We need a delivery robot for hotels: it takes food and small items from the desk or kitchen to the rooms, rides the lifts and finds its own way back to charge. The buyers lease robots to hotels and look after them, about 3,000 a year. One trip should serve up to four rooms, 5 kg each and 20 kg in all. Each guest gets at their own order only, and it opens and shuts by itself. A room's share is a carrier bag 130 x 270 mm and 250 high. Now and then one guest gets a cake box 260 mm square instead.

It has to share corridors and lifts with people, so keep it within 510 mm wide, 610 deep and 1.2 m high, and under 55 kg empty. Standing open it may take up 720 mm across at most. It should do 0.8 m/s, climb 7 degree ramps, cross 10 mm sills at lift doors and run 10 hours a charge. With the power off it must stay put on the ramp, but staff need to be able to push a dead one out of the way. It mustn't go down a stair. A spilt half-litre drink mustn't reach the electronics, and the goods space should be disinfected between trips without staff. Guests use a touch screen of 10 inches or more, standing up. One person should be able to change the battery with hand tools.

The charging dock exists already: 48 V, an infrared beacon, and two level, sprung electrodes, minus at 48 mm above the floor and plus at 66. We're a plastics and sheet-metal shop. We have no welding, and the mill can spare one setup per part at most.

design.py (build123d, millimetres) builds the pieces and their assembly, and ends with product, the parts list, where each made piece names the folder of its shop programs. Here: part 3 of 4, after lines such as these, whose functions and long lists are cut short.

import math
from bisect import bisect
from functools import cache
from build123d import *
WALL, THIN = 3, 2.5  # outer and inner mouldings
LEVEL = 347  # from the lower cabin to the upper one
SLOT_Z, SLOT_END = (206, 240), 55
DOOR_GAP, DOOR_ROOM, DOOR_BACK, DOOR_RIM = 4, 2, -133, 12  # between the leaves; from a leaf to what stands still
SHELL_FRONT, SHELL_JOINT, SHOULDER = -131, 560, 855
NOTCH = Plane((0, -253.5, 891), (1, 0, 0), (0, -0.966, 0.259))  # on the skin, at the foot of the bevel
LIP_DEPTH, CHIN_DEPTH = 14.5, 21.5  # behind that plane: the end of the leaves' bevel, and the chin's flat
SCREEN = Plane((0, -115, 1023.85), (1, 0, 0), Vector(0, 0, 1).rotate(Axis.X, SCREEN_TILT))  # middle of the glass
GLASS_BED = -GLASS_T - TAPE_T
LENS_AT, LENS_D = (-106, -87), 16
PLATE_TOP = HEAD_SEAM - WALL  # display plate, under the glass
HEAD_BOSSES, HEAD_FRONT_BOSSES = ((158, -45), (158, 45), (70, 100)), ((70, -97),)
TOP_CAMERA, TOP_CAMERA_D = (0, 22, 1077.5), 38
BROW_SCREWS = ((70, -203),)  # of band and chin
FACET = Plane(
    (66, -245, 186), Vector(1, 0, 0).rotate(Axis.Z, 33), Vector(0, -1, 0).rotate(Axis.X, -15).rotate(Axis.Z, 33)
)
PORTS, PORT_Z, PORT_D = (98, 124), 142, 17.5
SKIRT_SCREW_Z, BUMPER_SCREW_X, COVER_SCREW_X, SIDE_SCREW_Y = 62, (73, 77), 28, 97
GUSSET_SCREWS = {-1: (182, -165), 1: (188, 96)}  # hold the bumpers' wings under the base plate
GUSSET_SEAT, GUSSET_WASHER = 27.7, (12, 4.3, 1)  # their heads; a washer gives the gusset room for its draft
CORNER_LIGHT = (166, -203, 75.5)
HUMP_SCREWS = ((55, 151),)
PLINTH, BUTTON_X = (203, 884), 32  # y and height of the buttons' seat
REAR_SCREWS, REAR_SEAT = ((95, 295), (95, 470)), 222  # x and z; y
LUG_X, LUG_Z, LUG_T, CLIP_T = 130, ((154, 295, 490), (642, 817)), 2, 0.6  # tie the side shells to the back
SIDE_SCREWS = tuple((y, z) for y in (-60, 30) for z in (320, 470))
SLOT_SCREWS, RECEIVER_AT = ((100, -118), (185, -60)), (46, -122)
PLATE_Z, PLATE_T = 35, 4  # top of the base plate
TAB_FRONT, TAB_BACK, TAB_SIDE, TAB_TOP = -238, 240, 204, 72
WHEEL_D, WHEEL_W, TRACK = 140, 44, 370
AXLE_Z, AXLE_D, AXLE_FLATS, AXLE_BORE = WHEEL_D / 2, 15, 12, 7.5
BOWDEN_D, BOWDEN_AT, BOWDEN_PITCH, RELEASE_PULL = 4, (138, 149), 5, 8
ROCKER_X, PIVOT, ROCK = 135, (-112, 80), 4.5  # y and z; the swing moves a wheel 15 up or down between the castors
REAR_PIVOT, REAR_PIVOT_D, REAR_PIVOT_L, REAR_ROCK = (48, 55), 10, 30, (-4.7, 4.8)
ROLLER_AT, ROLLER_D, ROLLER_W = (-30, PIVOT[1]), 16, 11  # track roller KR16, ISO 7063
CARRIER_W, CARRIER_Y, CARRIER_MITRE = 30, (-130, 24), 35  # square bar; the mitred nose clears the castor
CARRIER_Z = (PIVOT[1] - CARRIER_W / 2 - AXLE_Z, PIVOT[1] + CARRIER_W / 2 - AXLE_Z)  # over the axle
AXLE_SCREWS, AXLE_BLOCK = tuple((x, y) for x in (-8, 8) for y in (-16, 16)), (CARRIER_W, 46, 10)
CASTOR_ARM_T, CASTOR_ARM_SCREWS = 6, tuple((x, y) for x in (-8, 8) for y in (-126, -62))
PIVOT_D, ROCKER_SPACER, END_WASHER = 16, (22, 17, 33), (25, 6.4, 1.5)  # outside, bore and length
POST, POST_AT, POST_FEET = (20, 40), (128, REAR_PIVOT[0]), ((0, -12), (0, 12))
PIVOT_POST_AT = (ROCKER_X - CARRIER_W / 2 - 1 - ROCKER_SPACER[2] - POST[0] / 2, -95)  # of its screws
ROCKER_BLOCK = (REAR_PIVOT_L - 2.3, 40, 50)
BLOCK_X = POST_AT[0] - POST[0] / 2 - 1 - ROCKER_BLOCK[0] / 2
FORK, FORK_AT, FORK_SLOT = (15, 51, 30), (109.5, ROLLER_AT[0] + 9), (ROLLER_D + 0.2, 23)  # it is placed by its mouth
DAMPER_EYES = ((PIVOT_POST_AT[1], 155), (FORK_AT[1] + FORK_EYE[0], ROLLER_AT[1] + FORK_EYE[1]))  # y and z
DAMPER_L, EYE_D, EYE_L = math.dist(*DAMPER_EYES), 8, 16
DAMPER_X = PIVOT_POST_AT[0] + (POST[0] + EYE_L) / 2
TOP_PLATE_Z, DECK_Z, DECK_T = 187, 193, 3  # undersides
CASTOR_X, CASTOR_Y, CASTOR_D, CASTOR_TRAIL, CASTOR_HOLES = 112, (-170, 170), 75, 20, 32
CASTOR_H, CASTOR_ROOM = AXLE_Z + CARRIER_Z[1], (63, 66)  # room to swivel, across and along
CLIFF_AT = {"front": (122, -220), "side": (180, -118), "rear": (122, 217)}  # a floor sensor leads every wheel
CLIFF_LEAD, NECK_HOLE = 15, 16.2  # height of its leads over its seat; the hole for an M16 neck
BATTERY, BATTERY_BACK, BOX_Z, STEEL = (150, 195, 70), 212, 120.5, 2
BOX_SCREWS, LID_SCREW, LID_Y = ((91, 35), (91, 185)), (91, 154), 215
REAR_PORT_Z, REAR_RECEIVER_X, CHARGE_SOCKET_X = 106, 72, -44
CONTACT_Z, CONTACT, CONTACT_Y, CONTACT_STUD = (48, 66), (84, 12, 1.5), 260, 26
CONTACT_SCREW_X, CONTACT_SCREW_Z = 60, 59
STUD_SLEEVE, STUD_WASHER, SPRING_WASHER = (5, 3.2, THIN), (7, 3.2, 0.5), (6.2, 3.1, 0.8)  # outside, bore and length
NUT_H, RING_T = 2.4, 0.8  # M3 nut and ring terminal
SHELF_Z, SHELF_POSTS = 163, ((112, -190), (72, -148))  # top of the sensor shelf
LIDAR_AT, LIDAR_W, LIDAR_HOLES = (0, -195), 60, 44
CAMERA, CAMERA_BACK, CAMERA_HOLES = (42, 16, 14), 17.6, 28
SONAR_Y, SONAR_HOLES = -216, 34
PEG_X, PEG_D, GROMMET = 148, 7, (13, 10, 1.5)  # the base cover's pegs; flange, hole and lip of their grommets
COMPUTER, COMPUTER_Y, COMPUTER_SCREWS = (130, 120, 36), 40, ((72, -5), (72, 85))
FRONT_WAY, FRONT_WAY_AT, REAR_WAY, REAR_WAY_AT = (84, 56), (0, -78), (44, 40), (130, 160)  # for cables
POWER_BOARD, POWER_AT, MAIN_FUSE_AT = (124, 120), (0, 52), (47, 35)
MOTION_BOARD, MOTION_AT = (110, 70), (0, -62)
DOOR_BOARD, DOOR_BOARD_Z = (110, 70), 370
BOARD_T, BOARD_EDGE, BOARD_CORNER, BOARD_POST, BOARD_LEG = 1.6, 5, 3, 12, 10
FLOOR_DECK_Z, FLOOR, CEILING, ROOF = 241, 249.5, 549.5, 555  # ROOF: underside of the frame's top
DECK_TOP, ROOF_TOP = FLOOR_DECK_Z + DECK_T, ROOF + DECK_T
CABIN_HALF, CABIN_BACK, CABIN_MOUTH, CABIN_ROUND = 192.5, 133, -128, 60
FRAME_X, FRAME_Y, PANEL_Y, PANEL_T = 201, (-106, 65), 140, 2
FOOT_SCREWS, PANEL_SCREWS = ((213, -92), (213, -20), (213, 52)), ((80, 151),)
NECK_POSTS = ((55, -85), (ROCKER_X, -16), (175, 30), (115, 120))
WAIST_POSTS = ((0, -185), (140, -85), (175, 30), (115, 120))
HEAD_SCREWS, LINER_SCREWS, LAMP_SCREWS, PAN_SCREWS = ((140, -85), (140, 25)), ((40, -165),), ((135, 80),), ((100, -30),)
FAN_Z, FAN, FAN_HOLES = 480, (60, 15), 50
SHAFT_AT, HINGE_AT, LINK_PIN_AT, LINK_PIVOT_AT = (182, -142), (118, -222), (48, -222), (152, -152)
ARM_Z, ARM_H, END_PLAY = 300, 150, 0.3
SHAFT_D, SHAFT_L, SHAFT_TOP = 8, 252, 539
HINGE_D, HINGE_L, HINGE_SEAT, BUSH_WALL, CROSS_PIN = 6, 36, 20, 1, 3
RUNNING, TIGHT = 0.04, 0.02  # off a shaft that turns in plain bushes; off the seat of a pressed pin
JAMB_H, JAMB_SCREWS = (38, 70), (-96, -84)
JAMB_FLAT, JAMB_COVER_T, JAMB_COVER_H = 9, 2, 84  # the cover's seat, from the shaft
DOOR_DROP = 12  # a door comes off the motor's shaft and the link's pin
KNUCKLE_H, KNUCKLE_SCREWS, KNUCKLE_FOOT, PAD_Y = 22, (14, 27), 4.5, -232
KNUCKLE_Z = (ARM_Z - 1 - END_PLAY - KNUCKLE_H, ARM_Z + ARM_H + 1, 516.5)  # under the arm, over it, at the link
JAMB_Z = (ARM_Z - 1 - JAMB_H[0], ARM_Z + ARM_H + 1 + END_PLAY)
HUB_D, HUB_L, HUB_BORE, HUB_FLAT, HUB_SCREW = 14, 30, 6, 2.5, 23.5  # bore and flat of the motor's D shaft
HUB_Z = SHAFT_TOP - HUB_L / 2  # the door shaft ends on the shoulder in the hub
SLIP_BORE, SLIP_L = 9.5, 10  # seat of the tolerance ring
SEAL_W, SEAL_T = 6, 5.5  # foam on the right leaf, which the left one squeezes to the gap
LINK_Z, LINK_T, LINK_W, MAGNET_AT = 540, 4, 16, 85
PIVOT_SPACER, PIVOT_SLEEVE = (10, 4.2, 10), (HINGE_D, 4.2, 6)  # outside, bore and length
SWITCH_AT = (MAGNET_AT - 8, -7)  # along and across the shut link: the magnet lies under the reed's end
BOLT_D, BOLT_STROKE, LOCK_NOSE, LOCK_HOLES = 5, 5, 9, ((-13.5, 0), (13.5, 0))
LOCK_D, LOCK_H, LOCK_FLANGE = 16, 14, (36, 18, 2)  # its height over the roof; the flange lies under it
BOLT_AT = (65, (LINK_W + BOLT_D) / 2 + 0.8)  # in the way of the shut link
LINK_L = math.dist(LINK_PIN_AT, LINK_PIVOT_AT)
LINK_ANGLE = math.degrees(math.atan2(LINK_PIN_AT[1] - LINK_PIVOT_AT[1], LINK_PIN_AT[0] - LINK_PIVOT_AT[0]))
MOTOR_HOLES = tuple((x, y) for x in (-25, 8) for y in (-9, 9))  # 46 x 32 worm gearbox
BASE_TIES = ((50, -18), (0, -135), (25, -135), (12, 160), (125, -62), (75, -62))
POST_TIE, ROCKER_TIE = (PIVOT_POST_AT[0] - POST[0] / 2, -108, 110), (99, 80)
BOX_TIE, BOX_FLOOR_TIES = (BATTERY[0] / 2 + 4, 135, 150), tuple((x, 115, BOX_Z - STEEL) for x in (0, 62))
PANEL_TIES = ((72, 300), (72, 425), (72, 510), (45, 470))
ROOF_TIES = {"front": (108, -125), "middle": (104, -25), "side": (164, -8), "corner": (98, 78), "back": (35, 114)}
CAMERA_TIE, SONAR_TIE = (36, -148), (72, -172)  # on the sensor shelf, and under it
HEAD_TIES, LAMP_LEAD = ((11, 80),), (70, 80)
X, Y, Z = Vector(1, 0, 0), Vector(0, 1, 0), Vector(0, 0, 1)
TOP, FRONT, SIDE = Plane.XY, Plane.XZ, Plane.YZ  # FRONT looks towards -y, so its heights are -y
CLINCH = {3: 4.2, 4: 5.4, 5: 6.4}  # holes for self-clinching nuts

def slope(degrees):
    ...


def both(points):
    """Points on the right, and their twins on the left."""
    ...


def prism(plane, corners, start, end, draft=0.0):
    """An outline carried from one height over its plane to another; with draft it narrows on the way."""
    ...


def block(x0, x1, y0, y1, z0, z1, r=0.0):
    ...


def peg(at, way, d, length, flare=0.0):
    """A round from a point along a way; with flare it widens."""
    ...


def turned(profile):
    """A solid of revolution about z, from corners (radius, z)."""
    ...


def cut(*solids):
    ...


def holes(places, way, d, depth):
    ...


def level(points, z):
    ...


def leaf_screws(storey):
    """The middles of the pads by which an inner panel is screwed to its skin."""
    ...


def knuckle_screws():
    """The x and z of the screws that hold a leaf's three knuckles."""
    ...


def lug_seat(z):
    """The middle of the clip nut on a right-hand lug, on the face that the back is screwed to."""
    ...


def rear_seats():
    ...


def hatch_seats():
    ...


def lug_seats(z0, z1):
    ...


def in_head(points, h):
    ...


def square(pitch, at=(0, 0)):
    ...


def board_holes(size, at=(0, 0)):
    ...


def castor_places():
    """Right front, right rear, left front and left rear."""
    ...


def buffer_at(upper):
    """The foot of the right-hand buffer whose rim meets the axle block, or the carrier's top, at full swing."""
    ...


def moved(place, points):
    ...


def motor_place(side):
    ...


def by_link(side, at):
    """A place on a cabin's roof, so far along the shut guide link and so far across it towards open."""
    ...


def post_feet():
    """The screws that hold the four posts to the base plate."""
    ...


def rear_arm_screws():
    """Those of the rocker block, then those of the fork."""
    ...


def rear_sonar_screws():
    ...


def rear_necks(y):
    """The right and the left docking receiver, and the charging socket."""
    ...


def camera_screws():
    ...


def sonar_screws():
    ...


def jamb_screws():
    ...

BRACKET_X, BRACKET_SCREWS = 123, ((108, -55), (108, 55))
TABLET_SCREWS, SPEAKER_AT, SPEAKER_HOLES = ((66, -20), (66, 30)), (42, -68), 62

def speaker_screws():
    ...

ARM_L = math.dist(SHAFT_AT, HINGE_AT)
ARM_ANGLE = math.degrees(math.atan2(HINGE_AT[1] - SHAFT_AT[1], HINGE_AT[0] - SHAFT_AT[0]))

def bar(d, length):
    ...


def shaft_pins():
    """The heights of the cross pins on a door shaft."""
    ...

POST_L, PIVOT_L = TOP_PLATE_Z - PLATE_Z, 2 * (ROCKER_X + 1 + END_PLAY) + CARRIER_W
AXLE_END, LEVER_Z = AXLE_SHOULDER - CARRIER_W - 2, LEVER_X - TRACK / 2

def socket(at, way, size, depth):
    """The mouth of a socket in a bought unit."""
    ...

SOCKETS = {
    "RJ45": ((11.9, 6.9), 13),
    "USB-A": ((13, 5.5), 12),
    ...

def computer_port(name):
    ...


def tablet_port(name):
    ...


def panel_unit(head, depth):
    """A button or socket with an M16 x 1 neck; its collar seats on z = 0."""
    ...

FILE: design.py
def make_rear_receiver():
    with BuildPart() as receiver:
        add(panel_unit([(10, 2), (7, 2), (7, 40), (5, 40), (4.5, 39), (0, 40)], 14))
        socket((0, 0, -14), -Z, *SOCKETS["JST PH 3"])
    return receiver.part


def make_cliff_sensor():
    return panel_unit([(9, 2), (6, 2), (5.5, 1), (0, 1)], 18)


def make_tie_mount():
    with BuildPart() as mount:
        add([block(-9.5, 9.5, -9.5, 9.5, 0, 1.5, 2), block(-4, 4, -4, 4, 0, 5)])
        cut(block(-2, 2, -5, 5, 1.5, 3.5), block(-5, 5, -2, 2, 1.5, 3.5))
    return mount.part


# ---------------------------------------------------------------- standard fasteners
def hexagon(flats, z0, z1):
    return prism(TOP, [tuple((X * flats / 3**0.5).rotate(Axis.Z, 60 * k))[:2] for k in range(6)], z0, z1)


def screw(d, length, head, key):
    top = head[-1][1]
    with BuildPart() as fastener:
        add(turned([(0, -length), (0.39 * d, -length), (d / 2, 0.12 * d - length), (d / 2, 0), *head, (0, top)]))
        cut(hexagon(key, top * 0.4, top))
    return fastener.part


def make_button_screw(d, length):
    across, high, key = {3: (5.7, 1.65, 2), 4: (7.6, 2.2, 2.5), 5: (9.5, 2.75, 3), 6: (10.5, 3.3, 4)}[d]  # ISO 7380
    return screw(
        d, length, [(across / 2, 0), (across / 2, 0.2 * high), (0.4 * across, 0.68 * high), (0.62 * key, high)], key
    )


def make_cap_screw(length):
    return screw(5, length, [(4.25, 0), (4.25, 4.6), (3.85, 5)], 4)  # ISO 4762 M5


def make_shoulder_screw(d, length):
    thread_l, head, high = {8: (11, 13, 5.5), 10: (13, 16, 7)}[d]  # ISO 7379
    with BuildPart() as fastener:
        add([peg((0, 0, 0), -Z, d - 2, thread_l), peg((0, 0, 0), Z, d - RUNNING, length)])
        add(Pos(Z=length) * bar(head, high))
        cut(hexagon(d / 2, length + 0.4 * high, length + high))
    return fastener.part


def make_tapping_screw(d, length):
    r, high = 0.945 * d, 0.83 * d
    with BuildPart() as fastener:
        add(
            turned(
                [
                    (0, -length), (0.1 * d, -length), (d / 2, 0.8 * d - length), (d / 2, 0),
                    (r, 0), (r, 0.58 * high), (0.66 * r, high), (0, high),
                ]
            )
        )
        cut(*(Rot(Z=a) * block(-d / 2, d / 2, -0.4, 0.4, 0.4 * high, high) for a in (0, 90)))
    return fastener.part


def make_set_screw():
    with BuildPart() as fastener:
        add(Pos(Z=-5) * bar(4, 5))
        cut(hexagon(2, -2, 0))
    return fastener.part


def make_nut(d, flats, high):
    with BuildPart() as nut:
        add(hexagon(flats, 0, high))
        holes([(0, 0, 0)], Z, d, high)
    return nut.part


def make_lock_nut():
    with BuildPart() as nut:  # ISO 10511 M4
        add([hexagon(7, 0, 3.2), peg((0, 0, 3.2), Z, 6.6, 1.8, -15)])
        holes([(0, 0, 0)], Z, 4, 5)
    return nut.part


def make_standoff(d, flats, length):
    with BuildPart() as standoff:
        add(hexagon(flats, 0, length))
        cut(peg((0, 0, 0), Z, d, 12), peg((0, 0, length), -Z, d, 12))
    return standoff.part


def make_clinch_nut(d):
    across, high = {3: (6.3, 1.5), 4: (7.9, 2), 5: (8.7, 2)}[d]
    with BuildPart() as nut:
        add(
            turned(
                [
                    (d / 2, -0.9), (CLINCH[d] / 2, -0.9), (CLINCH[d] / 2, 0),
                    (across / 2, 0), (across / 2, high), (d / 2, high),
                ]
            )
        )
    return nut.part


def make_pin(d, length):
    with BuildPart() as pin:
        Cylinder(d / 2, length, align=(Align.CENTER, Align.CENTER, Align.MIN))
        chamfer(pin.edges().sort_by(Axis.Z)[-1], 0.3)
    return pin.part


# ---------------------------------------------------------------- where each copy goes, in the order of assembly
# Machine screws and set screws carry a locking patch, and plain nuts a drop of thread lock
PLACES, BODIES, JOINS = {}, {"chassis": []}, []
HANDS, STOREYS = {1: "right", -1: "left"}, ("lower", "upper")
HERE = Location()


def fit(piece, places=HERE, way=Z, travel=60, body="chassis", **joins):
    """Adds copies of a piece and gives their step of the order. joins: kind = the copy that they are joined to."""
    known, names = PLACES.setdefault(piece, []), []
    for place in places if isinstance(places, list) else [places]:
        known.append(place)
        names.append(f"{piece}-{len(known)}")
    BODIES.setdefault(body, []).extend(names)
    JOINS.extend([name, other, kind] for kind, other in joins.items() for name in names)
    return {"put": names, "from": tuple(way), "travel": travel}


def facing(at, way):
    return Plane(Vector(at), z_dir=way).location


def fasten(piece, points, way, rise=0, travel=25, **more):
    """Fasteners that seat at points and come from a way."""
    return fit(piece, [facing(Vector(at) + Z * rise, way) for at in points], way, travel, **more)


def together(*steps):
    """One step for the parts of a bought unit."""
    return {**steps[0], "put": [name for step in steps for name in step["put"]]}


def group(name, steps, way=Z, travel=200):
    return [{"group": name, "steps": steps}, {"put": [f"@{name}"], "from": tuple(way), "travel": travel}]


def last(piece):
    return f"{piece}-{len(PLACES[piece])}"


def castor_name(place):
    return f"{'front' if place.position.Y < 0 else 'rear'} {'right' if place.position.X > 0 else 'left'} castor"

def fit_castor(place, arm, body):
    """A cliff sensor and its castor on their arm. The fork is swivelled aside for each pair of screws."""
    name, swivel = castor_name(place), place.position + Z * CASTOR_H
    x, y = CLIFF_AT[name.split()[0]]
    sensor = [(math.copysign(x, swivel.X), y)]
    steps = [
        fasten("Cliff sensor", level(sensor, CASTOR_H), -Z, body=body),
        fasten("Panel nut", level(sensor, CASTOR_H + CASTOR_ARM_T), Z, body=body),
        fasten("Tie mount", [swivel + Z * CASTOR_ARM_T], Z, body=body, glue=arm),
        together(
            fit("Castor mount", place * Pos(Z=CASTOR_H), -Z, 110, body),
            fit("Castor fork", Pos(swivel), body=name),
            fit("Castor wheels", facing(place.position + (0, CASTOR_TRAIL, CASTOR_D / 2), X), body=f"{name} wheels"),
        ),
    ]
    for k, way in enumerate((-1, 1)):
        seats = moved(place, level(square(CASTOR_HOLES)[2 * k : 2 * k + 2], CASTOR_H - 2))
        screws = fasten("Screw M4x8", seats, -Z, body=body)
        steps.append({"put": screws["put"], "path": [(0, 0, -10), (way * 70, 0, 0)]})
    return steps


def flat_on(side, z, thickness):
    """A flat piece that is drawn for the right side; on the left it lies on its other face."""
    return Pos(Z=z) if side > 0 else Pos(Z=z + thickness) * Rot(Y=180)


def fit_rocker(side):
    carrier, wheel, at = f"{HANDS[side]} carrier", f"{HANDS[side]} wheel", Pos(side * ROCKER_X, 0, AXLE_Z)
    hub, castor = Plane((side * TRACK / 2, 0, AXLE_Z), Y * side, X * side).location, castor_places()[1 - side]
    steps, clamp = [fit("Wheel carrier", at, body=carrier)], at * Pos(Z=-AXLE_FLATS / 2)
    for way in (1, -1):
        face = (side * ROCKER_X + way * CARRIER_W / 2, *PIVOT)
        steps.append(fasten("Bush 16x12", [face], X * way, body=carrier, press=last("Wheel carrier")))
    steps += [
        together(
            fit("Hub motor stator", hub, -Z, 150, carrier),
            fit("Hub motor brake", hub, body=carrier),
            fit("Hub motor brake lever", hub, body=f"{HANDS[side]} brake lever"),
            fit("Hub motor rotor", hub, body=wheel),
            fit("Hub motor tyre", hub, body=wheel),
            fit("Hub motor bearing", [hub * Pos(Z=z) for z in (-20, 11)], body=wheel),
        ),
        fit("Axle block", clamp, -Z, 70, carrier),
        fasten("Cap screw M5x25", moved(clamp, level(AXLE_SCREWS, -AXLE_BLOCK[2])), -Z, travel=80, body=carrier),
        fit("Castor arm", flat_on(side, CASTOR_H, CASTOR_ARM_T), body=carrier),
        fasten("Cap screw M5x16", moved(at, level(CASTOR_ARM_SCREWS, CARRIER_Z[1] + CASTOR_ARM_T)), Z, body=carrier),
        *fit_castor(castor, last("Castor arm"), carrier),
    ]
    return [
        fit("Pivot post", Pos(side * PIVOT_POST_AT[0], PIVOT_POST_AT[1], PLATE_Z), X * side, 100),
        fasten("Tie mount", [(side * POST_TIE[0], *POST_TIE[1:])], X * -side, glue=last("Pivot post")),
        fasten("Rocker spacer", [(side * (PIVOT_POST_AT[0] + POST[0] / 2), *PIVOT)], X * side, travel=80),
        *group(f"{HANDS[side]} rocker", steps, X * side, 80),
        fasten("End washer", [(side * PIVOT_L / 2, *PIVOT)], X * side),
        fasten("Screw M6x12", [(side * (PIVOT_L / 2 + END_WASHER[2]), *PIVOT)], X * side),
        fasten("Set screw M4x5", [(side * PIVOT_POST_AT[0], PIVOT[0] - (PIVOT_D - RUNNING) / 2 - 5, PIVOT[1])], -Y),
    ]


def fit_drive():
    """Built on its shaft, which lines the posts up before they are screwed down; their set screws keep the end play."""
    shaft = fit("Pivot shaft", facing((-PIVOT_L / 2, *PIVOT), X))
    return group("drive", [shaft, *fit_rocker(1), *fit_rocker(-1)])


def fit_rear_rocker(side):
    """Built on its post."""
    rocker, post = f"{HANDS[side]} rear rocker", (side * POST_AT[0], POST_AT[1], PLATE_Z)
    screws = [(side * x, y, CASTOR_H + CASTOR_ARM_T) for x, y in rear_arm_screws()]
    steps = [fit("Rocker block", Pos(side * BLOCK_X, REAR_PIVOT[0], CASTOR_H), body=rocker)]
    for way in (1, -1):
        face = (side * BLOCK_X + way * ROCKER_BLOCK[0] / 2, *REAR_PIVOT)
        steps.append(fasten("Bush 10x10", [face], X * way, body=rocker, press=last("Rocker block")))
    steps += [
        fit("Rear castor arm", flat_on(side, CASTOR_H, CASTOR_ARM_T), body=rocker),
        fit("Rocker fork", Pos(side * FORK_AT[0], FORK_AT[1], ROLLER_AT[1]), -Z, body=rocker),
        fasten("Cap screw M5x16", screws, Z, body=rocker),
        *fit_castor(castor_places()[2 - side], last("Rear castor arm"), rocker),
        fasten(
            "Tie mount", [(side * ROCKER_TIE[0], ROCKER_TIE[1], CASTOR_H + CASTOR_ARM_T)], Z,
            body=rocker, glue=last("Rear castor arm"),
        ),
        fit("Chassis post", Pos(*post), X * side),
        fasten("Shoulder screw 10x30", [(post[0] - side * POST[0] / 2, *REAR_PIVOT)], X * -side, travel=50),
    ]
    return group(rocker, steps)


def damper_place(side):
    """At the upper eye, with z towards the lower one."""
    upper, lower = (Vector(side * DAMPER_X, *eye) for eye in DAMPER_EYES)
    return Plane(upper, X.cross(lower - upper), lower - upper)


def fit_coupling(side):
    """The roller that joins the two rockers of a side, and their damper."""
    hand, at = HANDS[side], damper_place(side).location
    upper, lower = ((side * (DAMPER_X + way * EYE_L / 2), *eye) for way, eye in zip((-1, 1), DAMPER_EYES))
    seat = (side * (ROCKER_X - CARRIER_W / 2), *ROLLER_AT)
    roller = fasten("Track roller", [seat], X * -side, body=f"{hand} carrier")
    return [
        {"put": roller["put"], "path": [(-side * 45, 0, 0), (0, 0, 120)]},
        together(
            fit("Damper", at, Z, 150, f"{hand} damper"),
            fit("Damper rod", at * Pos(Z=DAMPER_L), body=f"{hand} damper rod"),
        ),
        fasten("Shoulder screw 8x16", [upper], X * side, travel=35),
        fasten("Shoulder screw 8x16", [lower], X * -side, travel=35, body=f"{hand} rear rocker"),
    ]


def contact_studs(over=0):
    """Points on the four studs, so far inside the block's wall."""
    return [(x, CONTACT_Y - THIN - over, z) for z in CONTACT_Z for x in (CONTACT_STUD, -CONTACT_STUD)]


def ring_seats(over=0):
    """Points on the minus and the plus stud, so far over their first nuts."""
    return contact_studs(STUD_WASHER[2] + NUT_H + over)[1:3]


def fit_contacts():
    """Brass sleeves carry the nuts' load through the wall, and each ring is gripped between two nuts."""
    steps = [fit("Contact block")]
    for z, pole in zip(CONTACT_Z, ("minus", "plus")):
        strip = fit("Contact strip", Plane((0, CONTACT_Y, z), X, Y).location)
        studs = fit(
            "Stud M3x12",
            [facing((x, CONTACT_Y + CONTACT[2], z), -Y) for x in (CONTACT_STUD, -CONTACT_STUD)],
            Y,
            20,
            press=last("Contact strip"),
        )
        steps += group(f"{pole} contact", [strip, studs], Y, 30)
    steps += [
        fasten("Stud sleeve", contact_studs(-THIN), -Y),
        fasten("Washer M3", contact_studs(), -Y),
        fasten("Nut M3", contact_studs(STUD_WASHER[2]), -Y),
    ]
    return [
        *group("charging contacts", steps, Y, 60),
        fasten("Screw M4x8", both([(CONTACT_SCREW_X, TAB_BACK + WALL, CONTACT_SCREW_Z)]), Y),
        fasten("Spring washer M3", ring_seats(RING_T), -Y),
        fasten("Nut M3", ring_seats(RING_T + SPRING_WASHER[2]), -Y),
    ]


def camera_place(side):
    seat = FACET.offset(-CAMERA_BACK)
    return Plane(*(Vector(side * v.X, v.Y, v.Z) for v in (seat.origin, seat.x_dir, seat.z_dir)))


def fit_sensor_shelf():
    steps = [fit("Sensor shelf")]
    for side in HANDS:
        view = camera_place(side)
        steps += [
            fit("Depth camera", view.location, view.z_dir),
            fasten("Screw M3x6", [(side * p.X, p.Y, p.Z) for p in camera_screws()], -view.z_dir, travel=12),
        ]
    steps += [
        fit("Ultrasonic unit", [Plane(at, X, -Y).location for at in both([(sum(PORTS) / 2, SONAR_Y, PORT_Z)])], -Y),
        fasten("Screw M3x6", both(sonar_screws()), Y),
        fasten("Grommet", both([(PEG_X, SONAR_Y, PORT_Z)]), -Y, press="Sensor shelf-1"),
        together(fit("Lidar", Pos(*LIDAR_AT, SHELF_Z)), fit("Lidar window", Pos(*LIDAR_AT, SLOT_Z[0] + 6))),
        fasten("Screw M3x6", level(square(LIDAR_HOLES, LIDAR_AT), SHELF_Z - STEEL), -Z),
        fasten("Tie mount", level(both([CAMERA_TIE]), SHELF_Z), Z, glue="Sensor shelf-1"),
        fasten("Tie mount", level(both([SONAR_TIE]), SHELF_Z - STEEL), -Z, glue="Sensor shelf-1"),
        fasten("Standoff M5x30", level(both(SHELF_POSTS), SHELF_Z), Z),
        fasten("Screw M5x10", level(both(SHELF_POSTS), SHELF_Z - STEEL), -Z),
    ]
    return [*group("sensor shelf", steps, -Z, 100), fasten("Screw M5x10", level(both(SHELF_POSTS), DECK_Z + DECK_T), Z)]


def fit_base_deck():
    top = DECK_Z + DECK_T
    box = [
        fit("Battery box"),
        fasten("Clinch nut M4", level(both(BOX_SCREWS), DECK_Z - STEEL), -Z, press="Battery box-1"),
        fasten("Clinch nut M4", both([(LID_SCREW[0], LID_Y - STEEL, LID_SCREW[1])]), -Y, press="Battery box-1"),
    ]
    steps = [
        fit("Base deck"),
        fit("Stud M3x12", [Pos(*at) for at in level(both(COMPUTER_SCREWS), DECK_Z)], -Z, 20, press="Base deck-1"),
        fit("Front edge strip", Pos(*FRONT_WAY_AT, top), glue="Base deck-1"),
        fit("Rear edge strip", [Pos(x, y, top) for x, y in both([REAR_WAY_AT])], glue="Base deck-1"),
        *group("battery box", box, -Z, 60),
        fasten("Screw M4x8", level(both(BOX_SCREWS), top), Z),
        *(fasten("Tie mount", [at], X * side, glue="Battery box-1") for side, at in zip(HANDS, both([BOX_TIE]))),
        fasten("Tie mount", both(BOX_FLOOR_TIES), -Z, glue="Battery box-1"),
        fit("Top plate", [flat_on(side, TOP_PLATE_Z, DECK_Z - TOP_PLATE_Z) for side in HANDS], -Z, 90),
        fasten("Standoff M5x45", level(both(NECK_POSTS), top), Z),
        fasten("Screw M5x16", level(both(NECK_POSTS[:3]), TOP_PLATE_Z), -Z),
        fasten("Screw M5x10", level(both(NECK_POSTS[3:]), DECK_Z), -Z),
        fasten("Standoff M5x60", level(both([buffer_at(True)[:2]]), TOP_PLATE_Z), -Z),
        fasten("Screw M5x16", level(both([buffer_at(True)[:2]]), top), Z),
        fasten("Long buffer", both([buffer_at(True)]), -Z),
        *fit_sensor_shelf(),
        fit("Navigation computer"),
        fasten("Nut M3", level(both(COMPUTER_SCREWS), top + 1.5), Z),
        fit("Slot liner"),
        fasten("Tapping screw 2.9x9.5", level(both(SLOT_SCREWS), DECK_Z), -Z),
        fit("Dock receiver", [Pos(*p) for p in level(both([RECEIVER_AT]), SLOT_Z[0])], glue="Slot liner-1"),
    ]
    return [*group("base deck", steps), fasten("Screw M6x20", level(both([POST_AT, PIVOT_POST_AT]), top), Z)]


def fit_base_board(piece, size, at):
    """A board on four legs that are screwed from below: it comes out to the front, past the base cover's place."""
    legs = board_holes(size, at)
    steps = [
        fit(piece, Pos(*at, PLATE_Z + BOARD_LEG)),
        fasten("Standoff M3x10", level(legs, PLATE_Z + BOARD_LEG), -Z),
        fasten("Screw M3x6", level(legs, PLATE_Z + BOARD_LEG + BOARD_T), Z),
    ]
    return [*group(piece.lower(), steps), fasten("Screw M3x8", level(legs, PLATE_Z - PLATE_T), -Z)]


def fit_chassis():
    under = PLATE_Z - PLATE_T
    return [
        fit("Base plate"),
        fasten("Gusset washer", level(both(GUSSET_SCREWS.values()), under), -Z, glue="Base plate-1"),
        fasten("Short buffer", both([buffer_at(False)]), Z),
        fasten("Cliff sensor", level(both([CLIFF_AT["side"]]), under), -Z),
        fasten("Panel nut", level(both([CLIFF_AT["side"]]), PLATE_Z), Z),
        fasten("Tie mount", level(both(BASE_TIES), PLATE_Z), Z, glue="Base plate-1"),
        *fit_base_board("Power board", POWER_BOARD, POWER_AT),
        *fit_base_board("Motion board", MOTION_BOARD, MOTION_AT),
        *fit_drive(),
        *fit_rear_rocker(1),
        *fit_rear_rocker(-1),
        fasten("Screw M6x16", level(post_feet(), under), -Z),
        *fit_coupling(1),
        *fit_coupling(-1),
        *fit_contacts(),
        *fit_base_deck(),
    ]


def upright(side, at, z, height):
    """An extruded piece at a point; on the left it stands on its head."""
    return Pos(side * abs(at[0]), at[1], z) * (HERE if side * at[0] > 0 else Pos(Z=height) * Rot(Y=180))


def door_name(side, storey):
    return f"{STOREYS[storey]} {HANDS[side]}"


def fit_door_knuckle(side, storey, k):
    """Knuckle k of a leaf with its bush and its screws: under the arm, over it, or at the link."""
    name, z = door_name(side, storey), KNUCKLE_Z[k] + storey * LEVEL
    x, y = LINK_PIN_AT if k == 2 else HINGE_AT
    way, leaf = -Z if k == 1 else Z, f"{name} leaf"
    steps = [
        fit("Door knuckle", upright(side, (-x if k == 2 else x, y), z, KNUCKLE_H), body=leaf),
        fasten("Bush 6x10", [(side * x, y, z + KNUCKLE_H * (k != 1))], way, body=leaf, press=last("Door knuckle")),
    ]
    seats = [(side * x, PAD_Y + KNUCKLE_FOOT, z) for x, z in knuckle_screws()[2 * k : 2 * k + 2]]
    return [
        {"group": f"{name} knuckle {k + 1}", "steps": steps},
        {"put": [f"@{name} knuckle {k + 1}"], "path": [*[(0, 0, HINGE_L - HINGE_SEAT + 1)] * (k == 1), (0, 60, 0)]},
        fasten("Tapping screw 3.5x13", seats, Y, storey * LEVEL, body=leaf),
    ]


def shaft_place(side, storey):
    """On a door's shaft, with x along the shut arm."""
    return Pos(side * SHAFT_AT[0], SHAFT_AT[1], storey * LEVEL) * Rot(Z=ARM_ANGLE if side > 0 else 180 - ARM_ANGLE)


def fit_hinge(side, storey):
    """A door's arm with its shaft, hub and jambs; its lower pin drops into the leaf's lower knuckle."""
    name, rise = door_name(side, storey), storey * LEVEL
    arm = f"{name} arm"
    axis = shaft_place(side, storey)
    across, hub = Plane(axis).y_dir * side, axis * Pos(Z=HUB_Z) * Rot(Z=180)
    jambs = []
    for piece, z, h, way in zip(("Short jamb knuckle", "Long jamb knuckle"), JAMB_Z, JAMB_H, (Z, -Z)):
        steps = [
            fit(piece, upright(side, SHAFT_AT, z + rise, h)),
            fasten("Bush 8x10", moved(axis, [(0, 0, z + h * (way.Z > 0))]), way, press=last(piece)),
        ]
        jambs.append(group(f"{name} {piece.lower()}", steps, -Z, SHAFT_L))
    steps = [
        fit("Door arm", axis * Pos(Z=ARM_Z), body=arm),
        fasten("Hinge pin", moved(axis, [(ARM_L, 0, ARM_Z + HINGE_SEAT)]), -Z, body=arm, press=last("Door arm")),
        fasten("Hinge pin", moved(axis, [(ARM_L, 0, ARM_Z + ARM_H - HINGE_SEAT)]), Z, body=arm, press=last("Door arm")),
    ]
    # On the bench the shaft is pressed home in the hub, which then turns it to line up the arm's pin holes
    hinge = [
        fit("Drive hub", hub, body=arm),
        fit("Tolerance ring", axis * Pos(Z=SHAFT_TOP - SLIP_L), -Z, 25, arm, press=last("Drive hub")),
        fit("Door shaft", axis * Pos(Z=SHAFT_TOP - SHAFT_L), -Z, 30, arm),
        *jambs[1],
        *group(arm, steps, -Z, SHAFT_L),
    ]
    JOINS.append([last("Tolerance ring"), last("Door shaft"), "press"])
    for z in shaft_pins():
        at = axis.position + Z * (z + SHAFT_TOP - SHAFT_L) + across * 7
        hinge.append(fit("Spring pin 3x14", facing(at, -across), across, 30, arm, press=last("Door arm")))
        JOINS.append([last("Spring pin 3x14"), last("Door shaft"), "press"])
    return [
        {"group": f"{name} hinge", "steps": [*hinge, *jambs[0]]},
        {"put": [f"@{name} hinge"], "path": [(0, 0, HINGE_L - HINGE_SEAT + 1), (0, 150, 0)]},
    ]


def fit_link(side, storey):
    link, rise = f"{door_name(side, storey)} link", storey * LEVEL
    pivot = [(side * LINK_PIVOT_AT[0], LINK_PIVOT_AT[1])]
    bar_at = Pos(*pivot[0], LINK_Z + rise) * Rot(Z=LINK_ANGLE if side > 0 else 180 - LINK_ANGLE)
    steps = [
        fit("Guide link", bar_at, body=link),
        fasten("Bush 6x4", [bar_at.position], -Z, body=link, press=last("Guide link")),
        fit("Link magnet", bar_at * Pos(MAGNET_AT, 0, 1), body=link, glue=last("Guide link")),
        fit("Link pin", bar_at * Pos(LINK_L, 0, LINK_T) * Rot(X=180), body=link, press=last("Guide link")),
    ]
    return [
        fasten("Pivot spacer", level(pivot, ROOF), -Z, rise),
        fasten("Pivot sleeve", level(pivot, ROOF - PIVOT_SPACER[2]), -Z, rise),
        *group(link, steps, -Z, 30),
        fasten("Screw M4x25", level(pivot, ROOF - PIVOT_SPACER[2] - PIVOT_SLEEVE[2]), -Z, rise, 40),
        fasten("Lock nut M4", level(pivot, ROOF_TOP), Z, rise, 15),
    ]


def fit_door(side, storey):
    """Built face down on the bench, then lifted onto the link's pin and the motor's shaft of the loose cabin.

    The bolts are drawn without power, so the doors are swung open for all later work in the cabins.
    """
    name, rise, axis = door_name(side, storey), storey * LEVEL, Plane(shaft_place(side, storey))
    leaf, skin = f"{name} leaf", f"{name} door".capitalize()
    steps = [
        fit(skin, body=leaf),
        fit(f"{name} panel".capitalize(), way=Y, travel=150, body=leaf),
        fasten("Tapping screw 2.9x13", [(side * x, y + 3.5, z) for x, y, z in leaf_screws(storey)], Y, body=leaf),
    ]
    if side > 0:
        seal = f"{STOREYS[storey]} door seal".capitalize()
        steps.append(fit(seal, Pos(X=(DOOR_GAP - SEAL_T) / 2 + 0.1), -X, 20, leaf, glue=last(skin)))
    cover = Vector(side * (SHAFT_AT[0] - JAMB_FLAT - JAMB_COVER_T), SHAFT_AT[1], JAMB_Z[1] + rise)
    steps += [
        *fit_door_knuckle(side, storey, 0),
        *fit_hinge(side, storey),
        *fit_door_knuckle(side, storey, 1),
        *fit_door_knuckle(side, storey, 2),
        fit("Jamb cover", Plane(cover - X * JAMB_COVER_T * (side < 0), Y, X).location, X * -side, 20),
        fasten("Screw M3x6", [cover + Z * JAMB_H[1] / 2], X * -side),
    ]
    set_screw = axis.origin + Z * (HUB_Z + HUB_SCREW) - axis.x_dir * (HUB_FLAT - RUNNING / 2 + 5)
    return [
        *fit_link(side, storey),
        {"group": f"{name} door", "steps": steps},
        {"put": [f"@{name} door"], "path": [(0, 0, -DOOR_DROP), (0, -200, 0)]},
        fasten("Screw M4x10", [(side * (FRAME_X + 5), y, z) for y, z in jamb_screws()], X * side, rise),
        fasten("Set screw M4x5", [set_screw], -axis.x_dir, body=f"{name} arm"),
    ]


def door_board_place(storey):
    return Plane((0, PANEL_Y + BOARD_POST, DOOR_BOARD_Z + storey * LEVEL), -X, Y).location


def fit_back_panel(storey):
    rise, back = storey * LEVEL, PANEL_Y + PANEL_T
    posts, fan = board_holes(DOOR_BOARD, (0, DOOR_BOARD_Z)), square(FAN_HOLES, (0, FAN_Z))

    def at(points, y):
        return [(x, y, z + rise) for x, z in points]

    steps = [
        fit("Back panel", Pos(Z=rise)),
        fasten("Clinch nut M4", at(fan, PANEL_Y), -Y, press=last("Back panel")),
        fit("Board post", [facing(p, Y) for p in at(posts, PANEL_Y)], -Y, 20, press=last("Back panel")),
        fasten("Standoff M4x80", at(both(REAR_SCREWS), back), Y),
        fasten("Screw M4x8", at(both(REAR_SCREWS), PANEL_Y), -Y),
        fit("Fan seal", Plane((0, PANEL_Y, FAN_Z + rise), X, -Y).location, -Y, glue=last("Back panel")),
        fit("Cabin fan", Plane((0, back, FAN_Z + rise), X, Y).location, Y),
        fasten("Screw M4x20", at(fan, back + FAN[1]), Y),
        fit("Door board", door_board_place(storey), Y),
        fasten("Screw M3x6", at(posts, PANEL_Y + BOARD_POST + BOARD_T), Y),
        fasten("Tie mount", at(both(PANEL_TIES), back), Y, glue=last("Back panel")),
    ]
    return [
        *group(f"{STOREYS[storey]} back panel", steps, Y, 160),
        fasten("Screw M4x8", level(both(PANEL_SCREWS), DECK_TOP + PANEL_T), Z, rise),
        fasten("Screw M4x8", level(both(PANEL_SCREWS), ROOF - PANEL_T), -Z, rise),
    ]


def fit_brow(storey):
    """What stands on a cabin's frame: the band and the next deck's posts, or the chin."""
    if storey:
        flat = NOTCH.offset(-CHIN_DEPTH).location
        nuts = fasten("Clinch nut M4", level(both(HUMP_SCREWS), ROOF), -Z, LEVEL, press=last("Cabin frame"))
        return [
            nuts,
            fit("Chin"),
            fit("Black insert", flat, NOTCH.z_dir, glue="Chin-1"),
            fit("Scoop seal", flat, NOTCH.z_dir, glue="Chin-1"),
        ]
    return [
        fasten("Standoff M5x30", level(both(WAIST_POSTS), ROOF_TOP), Z),
        fasten("Screw M5x10", level(both(WAIST_POSTS), ROOF), -Z),
        fit("Waist band"),
    ]


def fit_floor(storey):
    rise, here = storey * LEVEL, Pos(Z=storey * LEVEL)
    nuts = level(both([*FOOT_SCREWS, *PANEL_SCREWS, *PAN_SCREWS]), FLOOR_DECK_Z)
    deck = [fit("Floor deck", here), fasten("Clinch nut M4", nuts, -Z, rise, press=last("Floor deck"))]
    return [
        *group(f"{STOREYS[storey]} floor deck", deck),
        fasten("Screw M5x10", level(both(WAIST_POSTS if storey else NECK_POSTS), DECK_TOP), Z, rise),
        fasten("Deck plug", level(both(COMPUTER_SCREWS), DECK_TOP), Z, rise, press=last("Floor deck")),
        fasten("Deck grommet", level(both([BOWDEN_AT]), DECK_TOP), Z, rise, press=last("Floor deck")),
        fit("Floor pan", here),
        fit("Pan seal", here, glue=last("Floor pan")),
        fasten("Sealing screw M4x8", level(both(PAN_SCREWS), DECK_TOP + WALL), Z, rise),
        fit("Tray", Pos(Z=FLOOR + rise), rests=last("Floor pan")),
        fit("Divider", Pos(Z=FLOOR + THIN + rise), rests=last("Tray")),
    ]


def fit_cabin(storey):
    rise, here = storey * LEVEL, Pos(Z=storey * LEVEL)
    steps = [fit("Cabin frame", here)]
    frame = last("Cabin frame")
    steps += [
        fasten(
            "Clinch nut M4", level(both([*LINER_SCREWS, *LAMP_SCREWS, *PANEL_SCREWS]), ROOF_TOP), Z, rise, press=frame
        ),
        fasten("Tie mount", level(both([*ROOF_TIES.values(), *HEAD_TIES * storey]), ROOF_TOP), Z, rise, glue=frame),
    ]
    for side in HANDS:
        motor, lock = here * motor_place(side), here * by_link(side, BOLT_AT)
        output = shaft_place(side, storey) * Pos(Z=ROOF_TOP) * Rot(Y=180)
        steps += [
            fasten(
                "Clinch nut M4",
                [(side * (FRAME_X - DECK_T), y, z) for y, z in jamb_screws()],
                X * -side, rise, press=frame,
            ),
            together(fit("Gear motor", motor), fit("Gear motor shaft", output, body=f"{door_name(side, storey)} arm")),
            fasten("Screw M3x8", moved(motor, level(MOTOR_HOLES, DECK_T)), -Z),
            fit("Reed switch", here * by_link(side, SWITCH_AT), glue=frame),
            fasten("Clinch nut M3", moved(lock, LOCK_HOLES), Z, press=frame),
            together(fit("Door lock", lock, -Z), fit("Door lock bolt", lock, body=f"{door_name(side, storey)} bolt")),
            fasten("Screw M3x8", moved(lock, level(LOCK_HOLES, -DECK_T - LOCK_FLANGE[2])), -Z),
        ]
    steps += [
        *fit_brow(storey),
        fasten("Tapping screw 3.5x13", level(both(BROW_SCREWS), ROOF), -Z, rise),
        fit("Cabin liner", here, -Z, 330),
        fasten("Screw M4x12", level(both(LINER_SCREWS), CEILING), -Z, rise),
        fit("UV lamp", Pos(0, LAMP_SCREWS[0][1], CEILING + rise), -Z, 330),
        fasten("Screw M4x16", level(both(LAMP_SCREWS), CEILING - 4), -Z, rise),
        *fit_door(1, storey),
        *fit_door(-1, storey),
    ]
    return [
        *fit_floor(storey),
        *group(f"{STOREYS[storey]} cabin", steps, Z, 340),
        fasten("Screw M4x8", level(both(FOOT_SCREWS), DECK_TOP + DECK_T), Z, rise),
    ]


AERIALS = ((52, 128), (-52, 128), (-112, 112))


def fit_head_bracket(side):
    piece = f"{HANDS[side]} head bracket".capitalize()
    seats = [(side * x, y, ROOF_TOP + LEVEL + STEEL) for x, y in HEAD_SCREWS]
    steps = [fit(piece), fasten("Clinch nut M5", seats, Z, press=last(piece))]
    return group(piece.lower(), steps, -SCREEN.z_dir, 60)


def fit_head():
    up, glass, under = SCREEN.z_dir, SCREEN.location, PLATE_TOP - STEEL
    below = glass * Pos(Z=under)
    arch = [
        fit("Head arch"),
        fit("Aerial", [glass * Pos(x, t, PLATE_TOP) for x, t in AERIALS], -up, glue="Head arch-1"),
    ]
    carrier = [
        fit("Display plate", below),
        fasten(
            "Clinch nut M3", in_head([*both(TABLET_SCREWS), *speaker_screws()], PLATE_TOP), up, press="Display plate-1"
        ),
        fasten("Clinch nut M4", in_head(both(BRACKET_SCREWS), PLATE_TOP), up, press="Display plate-1"),
        fit("Interface computer", below, -up),
        fit("Speaker", [below * Pos(*at) for at in both([SPEAKER_AT])], -up),
        fasten("Screw M3x6", in_head([*both(TABLET_SCREWS), *speaker_screws()], under - 2), -up),
        *fit_head_bracket(1),
        *fit_head_bracket(-1),
        fasten("Screw M4x6", in_head(both(BRACKET_SCREWS), under - STEEL), -up),
    ]
    screen = [  # the display hangs on the glass alone
        fit("Cover glass", glass),
        fit("Glass tape", glass * Pos(Z=GLASS_BED), -up, glue="Cover glass-1"),
        fit("Bonding film", glass, -up, glue="Cover glass-1"),
        fit("Touch display", glass, -up, glue="Bonding film-1"),
    ]
    JOINS.extend(["Glass tape-1", other, "glue"] for other in ("Head surround-1", "Touch display-1"))
    steps = [
        fit("Head surround"),
        fit("Face camera", glass * Pos(*LENS_AT), up, glue="Head surround-1"),
        *group("screen", screen, up, 60),
        fit("Ceiling camera", Pos(*TOP_CAMERA), glue="Head surround-1"),
        *group("arch", arch, Y - Z * 0.3, 250),
        *group("display", carrier, -up, 200),
        fasten("Tapping screw 3.5x13", in_head(both([*HEAD_BOSSES, *HEAD_FRONT_BOSSES]), under), -up, travel=15),
    ]
    return [*group("head", steps, Z, 250), fasten("Screw M5x10", level(both(HEAD_SCREWS), ROOF), -Z, LEVEL)]


def fit_side_shells():
    """Each goes on past its shut door, and is screwed from the cabin with the doors open; so is the head."""
    order = []
    for storey in (0, 1):
        for side in HANDS:
            ways = [(side * (CABIN_HALF - (z - DECK_TOP) * slope(1)), y, z) for y, z in SIDE_SCREWS]
            clips = [Plane((side * x, y, z), X * side, Y).location for x, y, z in map(lug_seat, LUG_Z[storey])]
            shell = f"{door_name(side, storey)} shell".capitalize()
            order += [
                fit(shell, way=X * side, travel=150),
                fasten(
                    "Tapping screw 3.5x13",
                    [(side * (FRAME_X - DECK_T), y, z) for y, z in SIDE_SCREWS], X * -side,
                    storey * LEVEL, 150,
                ),
                fasten("Blanking plug", ways, X * -side, storey * LEVEL, press=f"Cabin liner-{storey + 1}"),
                fit("Clip nut M4", clips, X * -side, 20, clamp=last(shell)),
            ]
    for side in HANDS:
        order.append(
            fasten(
                "Screw M4x8",
                [(side * (TAB_SIDE + WALL), y, SKIRT_SCREW_Z) for y in (SIDE_SCREW_Y, -SIDE_SCREW_Y)],
                X * side,
            )
        )
    return order


def fit_top_cover():
    y, z = PLINTH
    steps = [
        fit("Top cover"),
        fit("Stop button", Pos(BUTTON_X, y, z)),
        fit("Key switch", Pos(-BUTTON_X, y, z)),
        together(fit("Release guide", Pos(0, y, z)), fit("Release knob", Pos(0, y, z), body="brake release")),
        fasten("Panel nut", both([(x, y, z - WALL) for x in (BUTTON_X, 0)]), -Z, travel=50),
    ]
    halo = [fit("Halo lens", glue="Head arch-1"), fit("Halo strip", way=SCREEN.z_dir, glue="Halo lens-1")]
    return [
        *group("top cover", steps, SCREEN.y_dir, 320),
        fasten("Screw M4x10", level(both(HUMP_SCREWS), ROOF_TOP + WALL), Z, LEVEL, 50),
        *group("halo", halo, SCREEN.y_dir, 220),
    ]


def light_place(side):
    x, y, z = CORNER_LIGHT
    return Pos(side * x, y, z) * Rot(X=-1) * Rot(Z=45 * side)


def fit_closures():
    *receivers, socket_at = rear_necks(LID_Y + STEEL)
    lid = [
        fit("Battery lid"),
        fasten("Clinch nut M4", [Vector(at) - Y * STEEL for at in hatch_seats()], -Y, press="Battery lid-1"),
        fit("Battery pad", Plane((-28, LID_Y, BOX_Z + BATTERY[2] / 2), X, -Y).location, -Y, glue="Battery lid-1"),
        fasten("Charge socket", [socket_at], Y),
        fit("Rear receiver", [Plane(at, X, Y).location for at in receivers], Y),
        fasten("Panel nut", rear_necks(LID_Y), -Y),
        fit("Ultrasonic unit", Plane((0, LID_Y + STEEL, REAR_PORT_Z), X, Y).location, Y),
        fasten("Screw M3x6", rear_sonar_screws(), -Y),
    ]
    front = [fit("Front bumper"), fit("Contact edge", way=-Y, travel=150, glue="Front bumper-1")]
    for side, hand in HANDS.items():
        lens = f"{hand} light lens".capitalize()
        front += [fit(lens, glue="Front bumper-1"), fit("Light module", light_place(side), glue=last(lens))]
    return [
        fit("Battery", way=Y, travel=260),
        *group("battery lid", lid, Y, 80),
        fasten("Screw M4x6", both([(LID_SCREW[0], LID_Y + STEEL, LID_SCREW[1])]), Y),
        fit("Rear shell", way=Y, travel=100),
        fasten("Screw M4x10", [Vector(at) + Y * WALL for at in rear_seats()], Y, travel=70),
        fit("Service hatch", way=Y, travel=100),
        fasten("Screw M4x8", [Vector(at) + Y * WALL for at in hatch_seats()], Y, travel=70),
        fasten("Screw M4x12", [Vector(at) + Y * WALL for at in lug_seats(0, SHOULDER)], Y),
        fit("Base cover", way=-Y, travel=160),
        fasten("Screw M4x8", both([(COVER_SCREW_X, TAB_FRONT - WALL, SKIRT_SCREW_Z)]), -Y),
        fit("Rear bumper", way=Y, travel=320),
        fasten("Screw M4x8", both([(BUMPER_SCREW_X[1], TAB_BACK + WALL, SKIRT_SCREW_Z)]), Y, travel=40),
        *group("front bumper", front, -Y, 260),
        fasten("Screw M4x8", both([(BUMPER_SCREW_X[0], TAB_FRONT - WALL, SKIRT_SCREW_Z)]), -Y, travel=40),
        fasten("Screw M4x8", level(both(GUSSET_SCREWS.values()), GUSSET_SEAT), -Z),
    ]


def order_of_assembly():
    order = [*fit_chassis(), *fit_cabin(0), *fit_cabin(1), *fit_side_shells(), *fit_head()]
    return [*order, *fit_back_panel(0), *fit_back_panel(1), *fit_top_cover(), *fit_closures()]


# ---------------------------------------------------------------- plugs of the boards, J1 onward
# Each has its series, its x and y on the board, and its nets from pin 1.
BUS = "+24V +12B CANH GND GND CANL"
LINK = "+12F GND CANH CANL ENABLE RELEASE STOP VBAT VDRIVE DOCKED"
WHEEL_CONTROL = "CANH CANL +48F BRAKE"

POWER_PLUGS = {
    "battery": ("XT60", 43, 52, "GND BAT"),
    "dock": ("VH", 27, 53, "DOCK GND"),
    "socket": ("VH", 13, 53, "SOCKET - GND"),
    "right wheel": ("XT30", 36, -40, "GND +48R"),
    "left wheel": ("XT30", 18, -40, "GND +48L"),
    "link": ("XH", -12, -53, LINK),
    "computer": ("XH", -20, 53, "+12A GND CANH CANL"),
    "bus": ("Micro-Fit", -3, 52, BUS),
    "buttons": ("PH", -42, 53, "+12F RUN STOP GND FEED ON"),
    "right control": ("PH", 36, -53, WHEEL_CONTROL),
    "left control": ("PH", 18, -53, WHEEL_CONTROL),
}
MOTION_PLUGS = {
    "link": ("XH", -12, 29, LINK),
    "right sonar": ("XH", 36, -29, "+5V TRIG_R ECHO_R GND"),
    "left sonar": ("XH", -36, -29, "+5V TRIG_L ECHO_L GND"),
    "right dock": ("PH", 18, -29, "+3V3 IR_R GND"),
    "left dock": ("PH", -18, -29, "+3V3 IR_L GND"),
    "bumper": ("PH", 0, -29, "+12F LIGHTS +12F LIGHTS EDGE GND"),
    "right cliff": ("PH", 39, -18, "+3V3 DROP_1 GND +3V3 DROP_2 GND +3V3 DROP_3 GND"),
    "left cliff": ("PH", -39, -18, "+3V3 DROP_4 GND +3V3 DROP_5 GND +3V3 DROP_6 GND"),
    "rear": ("PH", 31, 29, "+5V TRIG_L ECHO_B GND +3V3 IR_R GND +3V3 IR_L GND"),
    "lidar": ("XH", -21, -18, "+12F GND"),
}
DOOR_PLUGS = {
    "bus in": ("Micro-Fit", 33, -26, BUS),
    "bus out": ("Micro-Fit", 44, 8, BUS),
    "right door": ("XH", -31, 29, "M1_R GND A_R B_R +3V3 M2_R +24F SHUT_R +24K BOLT_R"),
    "left door": ("XH", 31, 29, "M1_L GND A_L B_L +3V3 M2_L SHUT_R SHUT_L +24K BOLT_L"),
    "lamp": ("XH", 10, 29, "SHUT_L LAMP"),
    "fan": ("PH", -10, 29, "+24F FAN"),
}


# ---------------------------------------------------------------- wiring
# Rails
#   48 V, 30 A blade fuse: the battery, charged from dock strips or socket through diodes and a 5 A fuse
#   +48M, 11 A and 33 A for seconds: behind two 100 V transistors in series, and measured, so that each can be tested;
#     the motion board's closes last, and slowly, to charge the wheel drivers' capacitors
#   +48R and +48L, 15 A blade fuses: the hub motors, 5.5 A and 16.5 A at peak torque, with drivers and encoders built in
#   +48F, 2 A fuse: the brake coils and the 12 V converters
#   +24V, 2 A: converter on +48M; four door motors (0.21 A limit); +24F, 1 A fuses: lamps and fans
#   +12A, 2.2 A: converter; navigation computer (depth cameras); +12F, 1 A fuse: motion board, lidar, lights
#   +12B, 2.2 A: converter; interface computer (display, speakers, face and ceiling cameras, halo, radios)
#   +24K, 1 A fuses: +24V or else +12B, through diodes; the door boards' controllers and the four locks
# The stop button's second contact tells the motion board, which slows the wheels and opens one transistor. Its first
# starts a timer that opens the other and the brake coils after 1.3 s, whatever the software does. The brakes' springs
# hold the wheels whenever the power is off; the release knob frees them by its cables while it is pulled.
# The key switch starts the converters. Turned off, it lets the bolts spring in, and the doors can be pulled open.
# The motion board senses a charger on the socket, and keeps the drives off and the brakes on until it is unplugged.
# The motion board reads range finders, cliff sensors, dock receivers (front and rear share their open-collector
# lines) and contact edge. Each door board drives two gear motors and two locks, and reads their encoders and shut
# switches. One CAN bus, a twisted pair, joins boards, hub motors and both computers; it ends in 120 ohm on the power
# board and in the interface computer.
# A lamp's 24 V runs through the right and then the left shut switch of its level, so an open leaf cuts it whatever
# the software does. A weak 3.3 V feed between the two lets the left one be read while the right leaf is open.
# With the stop button pressed that 24 V is off: the door boards then ignore the switches and leave the bolts as set.
ACROSS = (1, 0, 0)


def wire_colour(net):
    return {"GND": "black", "CANH": "yellow", "CANL": "green"}.get(net, "red" if net[0] == "+" else "blue")


def plug(board, name):
    plugs = {"Power": POWER_PLUGS, "Motion": MOTION_PLUGS, "Door": DOOR_PLUGS}[board.split()[0]]
    return {"board": board, "ref": f"J{list(plugs).index(name) + 1}"}


def end(on, by, at, out, **more):
    return {"on": on, "by": by, "at": tuple(at), "out": tuple(out), **more}


def computer_end(name):
    return end("Navigation computer-1", *computer_port(name), row=ACROSS)


def head_point(x, t, h):
    return tuple(SCREEN.from_local_coords((x, t, h)))


def tablet_end(name):
    kind, at, way = tablet_port(name)
    return end(
        "Interface computer-1", kind, head_point(at.X, at.Y, at.Z + PLATE_TOP - STEEL), SCREEN.y_dir * way.Y, row=ACROSS
    )


def tie(near, along, bundle=4):
    """A cable tie on the mount that is nearest to a point."""
    k, mount = min(enumerate(PLACES["Tie mount"], 1), key=lambda item: (item[1].position - near).length)
    return {"tie": f"Tie mount-{k}", "at": tuple((mount * Pos(Z=5.2 + bundle / 2)).position), "along": tuple(along)}


def wires(nets, a, b, size, amps, first=1, onto=1):
    """Wires from the pins of one end, from pin first on, to the pins of another, from pin onto on."""
    return [
        [net, f"{a}.{first + k}", f"{b}.{onto + k}", f"{size} {wire_colour(net)}", amps]
        for k, net in enumerate(nets.split())
    ]


def harness(name, after, ends, holds, runs, wires=(), cables=()):
    """The CAN wires between two ends are the cores of a twisted cable."""
    singles, pairs = [wire for wire in wires if not wire[0].startswith("CAN")], {}
    for net, a, b, *_ in (wire for wire in wires if wire not in singles):
        between, pins = zip(a.split("."), b.split("."))
        pairs.setdefault(between, []).append([net, *pins, wire_colour(net), 0.05])
    twisted = [{"kind": "2x0.14 twisted pair", "d": 3.5, "from": a, "to": b, "cores": pairs[a, b]} for a, b in pairs]
    conductors = {"wires": singles, "cables": [*cables, *twisted]}
    return {"name": name.capitalize(), "after": after, "ends": ends, "holds": holds, "runs": runs, **conductors}


def ready_made(kind, d, a="a", b="b", amps=0.3):
    return [{"kind": kind, "d": d, "from": a, "to": b, "amps": amps}]


def side_harnesses(side):
    hand, k, s, view = HANDS[side], 1 if side > 0 else 2, side, camera_place(side)
    x = POWER_PLUGS[f"{hand} wheel"][1]
    yield harness(
        f"{hand} wheel", "Damper-2",
        {
            "a": {**plug("Power board-1", f"{hand} wheel"), "keyed": "a label"},
            "b": end(f"Hub motor stator-{k}", "lead", (s * (TRACK / 2 + AXLE_END), 0, AXLE_Z), X * -s),
            "c": {**plug("Power board-1", f"{hand} control"), "keyed": "a label"},
        },
        {"t": tie((s * 50, -18, PLATE_Z), X, 7)},
        [
            ["b", 95, (s * 92, 2, 68), "t", 140 - s * 15, (14 + s * 10, -16, 60), (x - 6, -2, 100), "a"],
            ["t", 118 - s * 8, (14 + s * 10, -18, 58), (x - 3, -10, 82), "c"],
        ],
        wires=[
            *wires(POWER_PLUGS[f"{hand} wheel"][3], "a", "b", "AWG16 silicone", 5.5),
            *wires(WHEEL_CONTROL, "c", "b", "AWG24 silicone", 0.1, onto=3),
        ],
    )
    cliffs, top = MOTION_PLUGS[f"{hand} cliff"][3].split(), CASTOR_H + CASTOR_ARM_T
    ends, leads = {"a": {**plug("Motion board-1", f"{hand} cliff"), "keyed": "a label"}}, []
    for n, (name, seat, out) in enumerate(
        (("side", PLATE_Z - PLATE_T, Vector(-0.6 * s, 0.8)), ("front", CASTOR_H, Y), ("rear", CASTOR_H, -Y))
    ):
        at = Vector(s * CLIFF_AT[name][0], CLIFF_AT[name][1], seat + CLIFF_LEAD) + out * 7.3
        ends[name] = end(f"Cliff sensor-{k + 2 * n}", "lead", at, out)
        leads += wires(" ".join(cliffs[3 * n : 3 * n + 3]), "a", name, "AWG26 flex", 0.01, 3 * n + 1)
    yield harness(
        f"{hand} cliff sensors", "Damper-2", ends,
        {
            "flank": tie((s * 125, -62, PLATE_Z), X),
            "foot": tie((s * 75, -62, PLATE_Z), X),
            "nose": tie((s * CASTOR_X, CASTOR_Y[0], top), X),
            "post": tie((s * POST_TIE[0], *POST_TIE[1:]), Y),
            "tail": tie((s * CASTOR_X, CASTOR_Y[1], top), Y),
            "rocker": tie((s * ROCKER_TIE[0], ROCKER_TIE[1], top), Y),
        },
        [
            ["side", 80, (s * 150, -72, 44), "flank", 51, "foot", 70, (s * 56, -63, 56), (s * 46, -72, 72), "a"],
            ["front", 55, (s * 128, -185, 110), "nose", 105, (s * 66, -155, 110), "post", 85, (s * 46, -84, 92), "a"],
            ["rear", 45, "tail", 95, "rocker", 215, (s * 80, 0, 112), (s * 50, -62, 100), "a"],
        ],
        wires=leads,
    )
    yield harness(
        f"{hand} sensors", "@base deck",
        {
            "a": plug("Motion board-1", f"{hand} sonar"),
            "b": {**plug("Motion board-1", f"{hand} dock"), "keyed": "a label"},
            "sonar": end(f"Ultrasonic unit-{k}", "JST PH 4", (s * sum(PORTS) / 2, SONAR_Y, PORT_Z), Y, row=ACROSS),
            "dock": end(
                f"Dock receiver-{k}", "JST PH 3",
                (s * RECEIVER_AT[0], RECEIVER_AT[1], SLOT_Z[0]), -Z, row=ACROSS,
                keyed="a label",
            ),
        },
        {"t": tie((s * 25, -135, PLATE_Z), Y), "shelf": tie((s * SONAR_TIE[0], SONAR_TIE[1], SHELF_Z), X)},
        [
            [
                "sonar", 75, (s * 106, -180, 146), "shelf", 155, (s * 45, -172, 135),
                (s * 32, -165, 70), "t", 65, (s * 29, -114, 52), (s * 34, -99, 67), "a",
            ],
            ["dock", 200, (s * 46, -125, 150), (s * 22, -160, 70), "t", 65, (s * 22, -114, 52), (s * 19, -99, 66), "b"],
        ],
        wires=[
            *wires(MOTION_PLUGS[f"{hand} sonar"][3], "a", "sonar", "AWG26", 0.02),
            *wires(MOTION_PLUGS[f"{hand} dock"][3], "b", "dock", "AWG26", 0.01),
        ],
    )
    yield harness(
        f"{hand} depth camera", "Navigation computer-1",
        {
            "a": end(f"Depth camera-{k}", "USB-C", view.origin, -view.z_dir, row=tuple(view.x_dir)),
            "b": computer_end(f"{hand} camera"),
        },
        {"shelf": tie((s * CAMERA_TIE[0], CAMERA_TIE[1], SHELF_Z), Y)},
        [["a", 70, (s * 36, -185, 171), "shelf", 125, (s * 27, -95, 182), (s * 26, -68, 205), "b"]],
        cables=ready_made("USB cable", 3.5),
    )
    yield harness(
        f"{hand} speaker", "Speaker-1",
        {
            "a": tablet_end(f"{hand} speaker"),
            "b": end(f"Speaker-{k}", "lead", head_point(s * 28, SPEAKER_AT[1] + 12, -31), SCREEN.y_dir),
        }, {},
        [["a", 55, head_point(s * 17, -52, -48), head_point(s * 28, -46, -42), "b"]],
        wires=wires("SOUND GND", "a", "b", "AWG26", 0.5),
    )
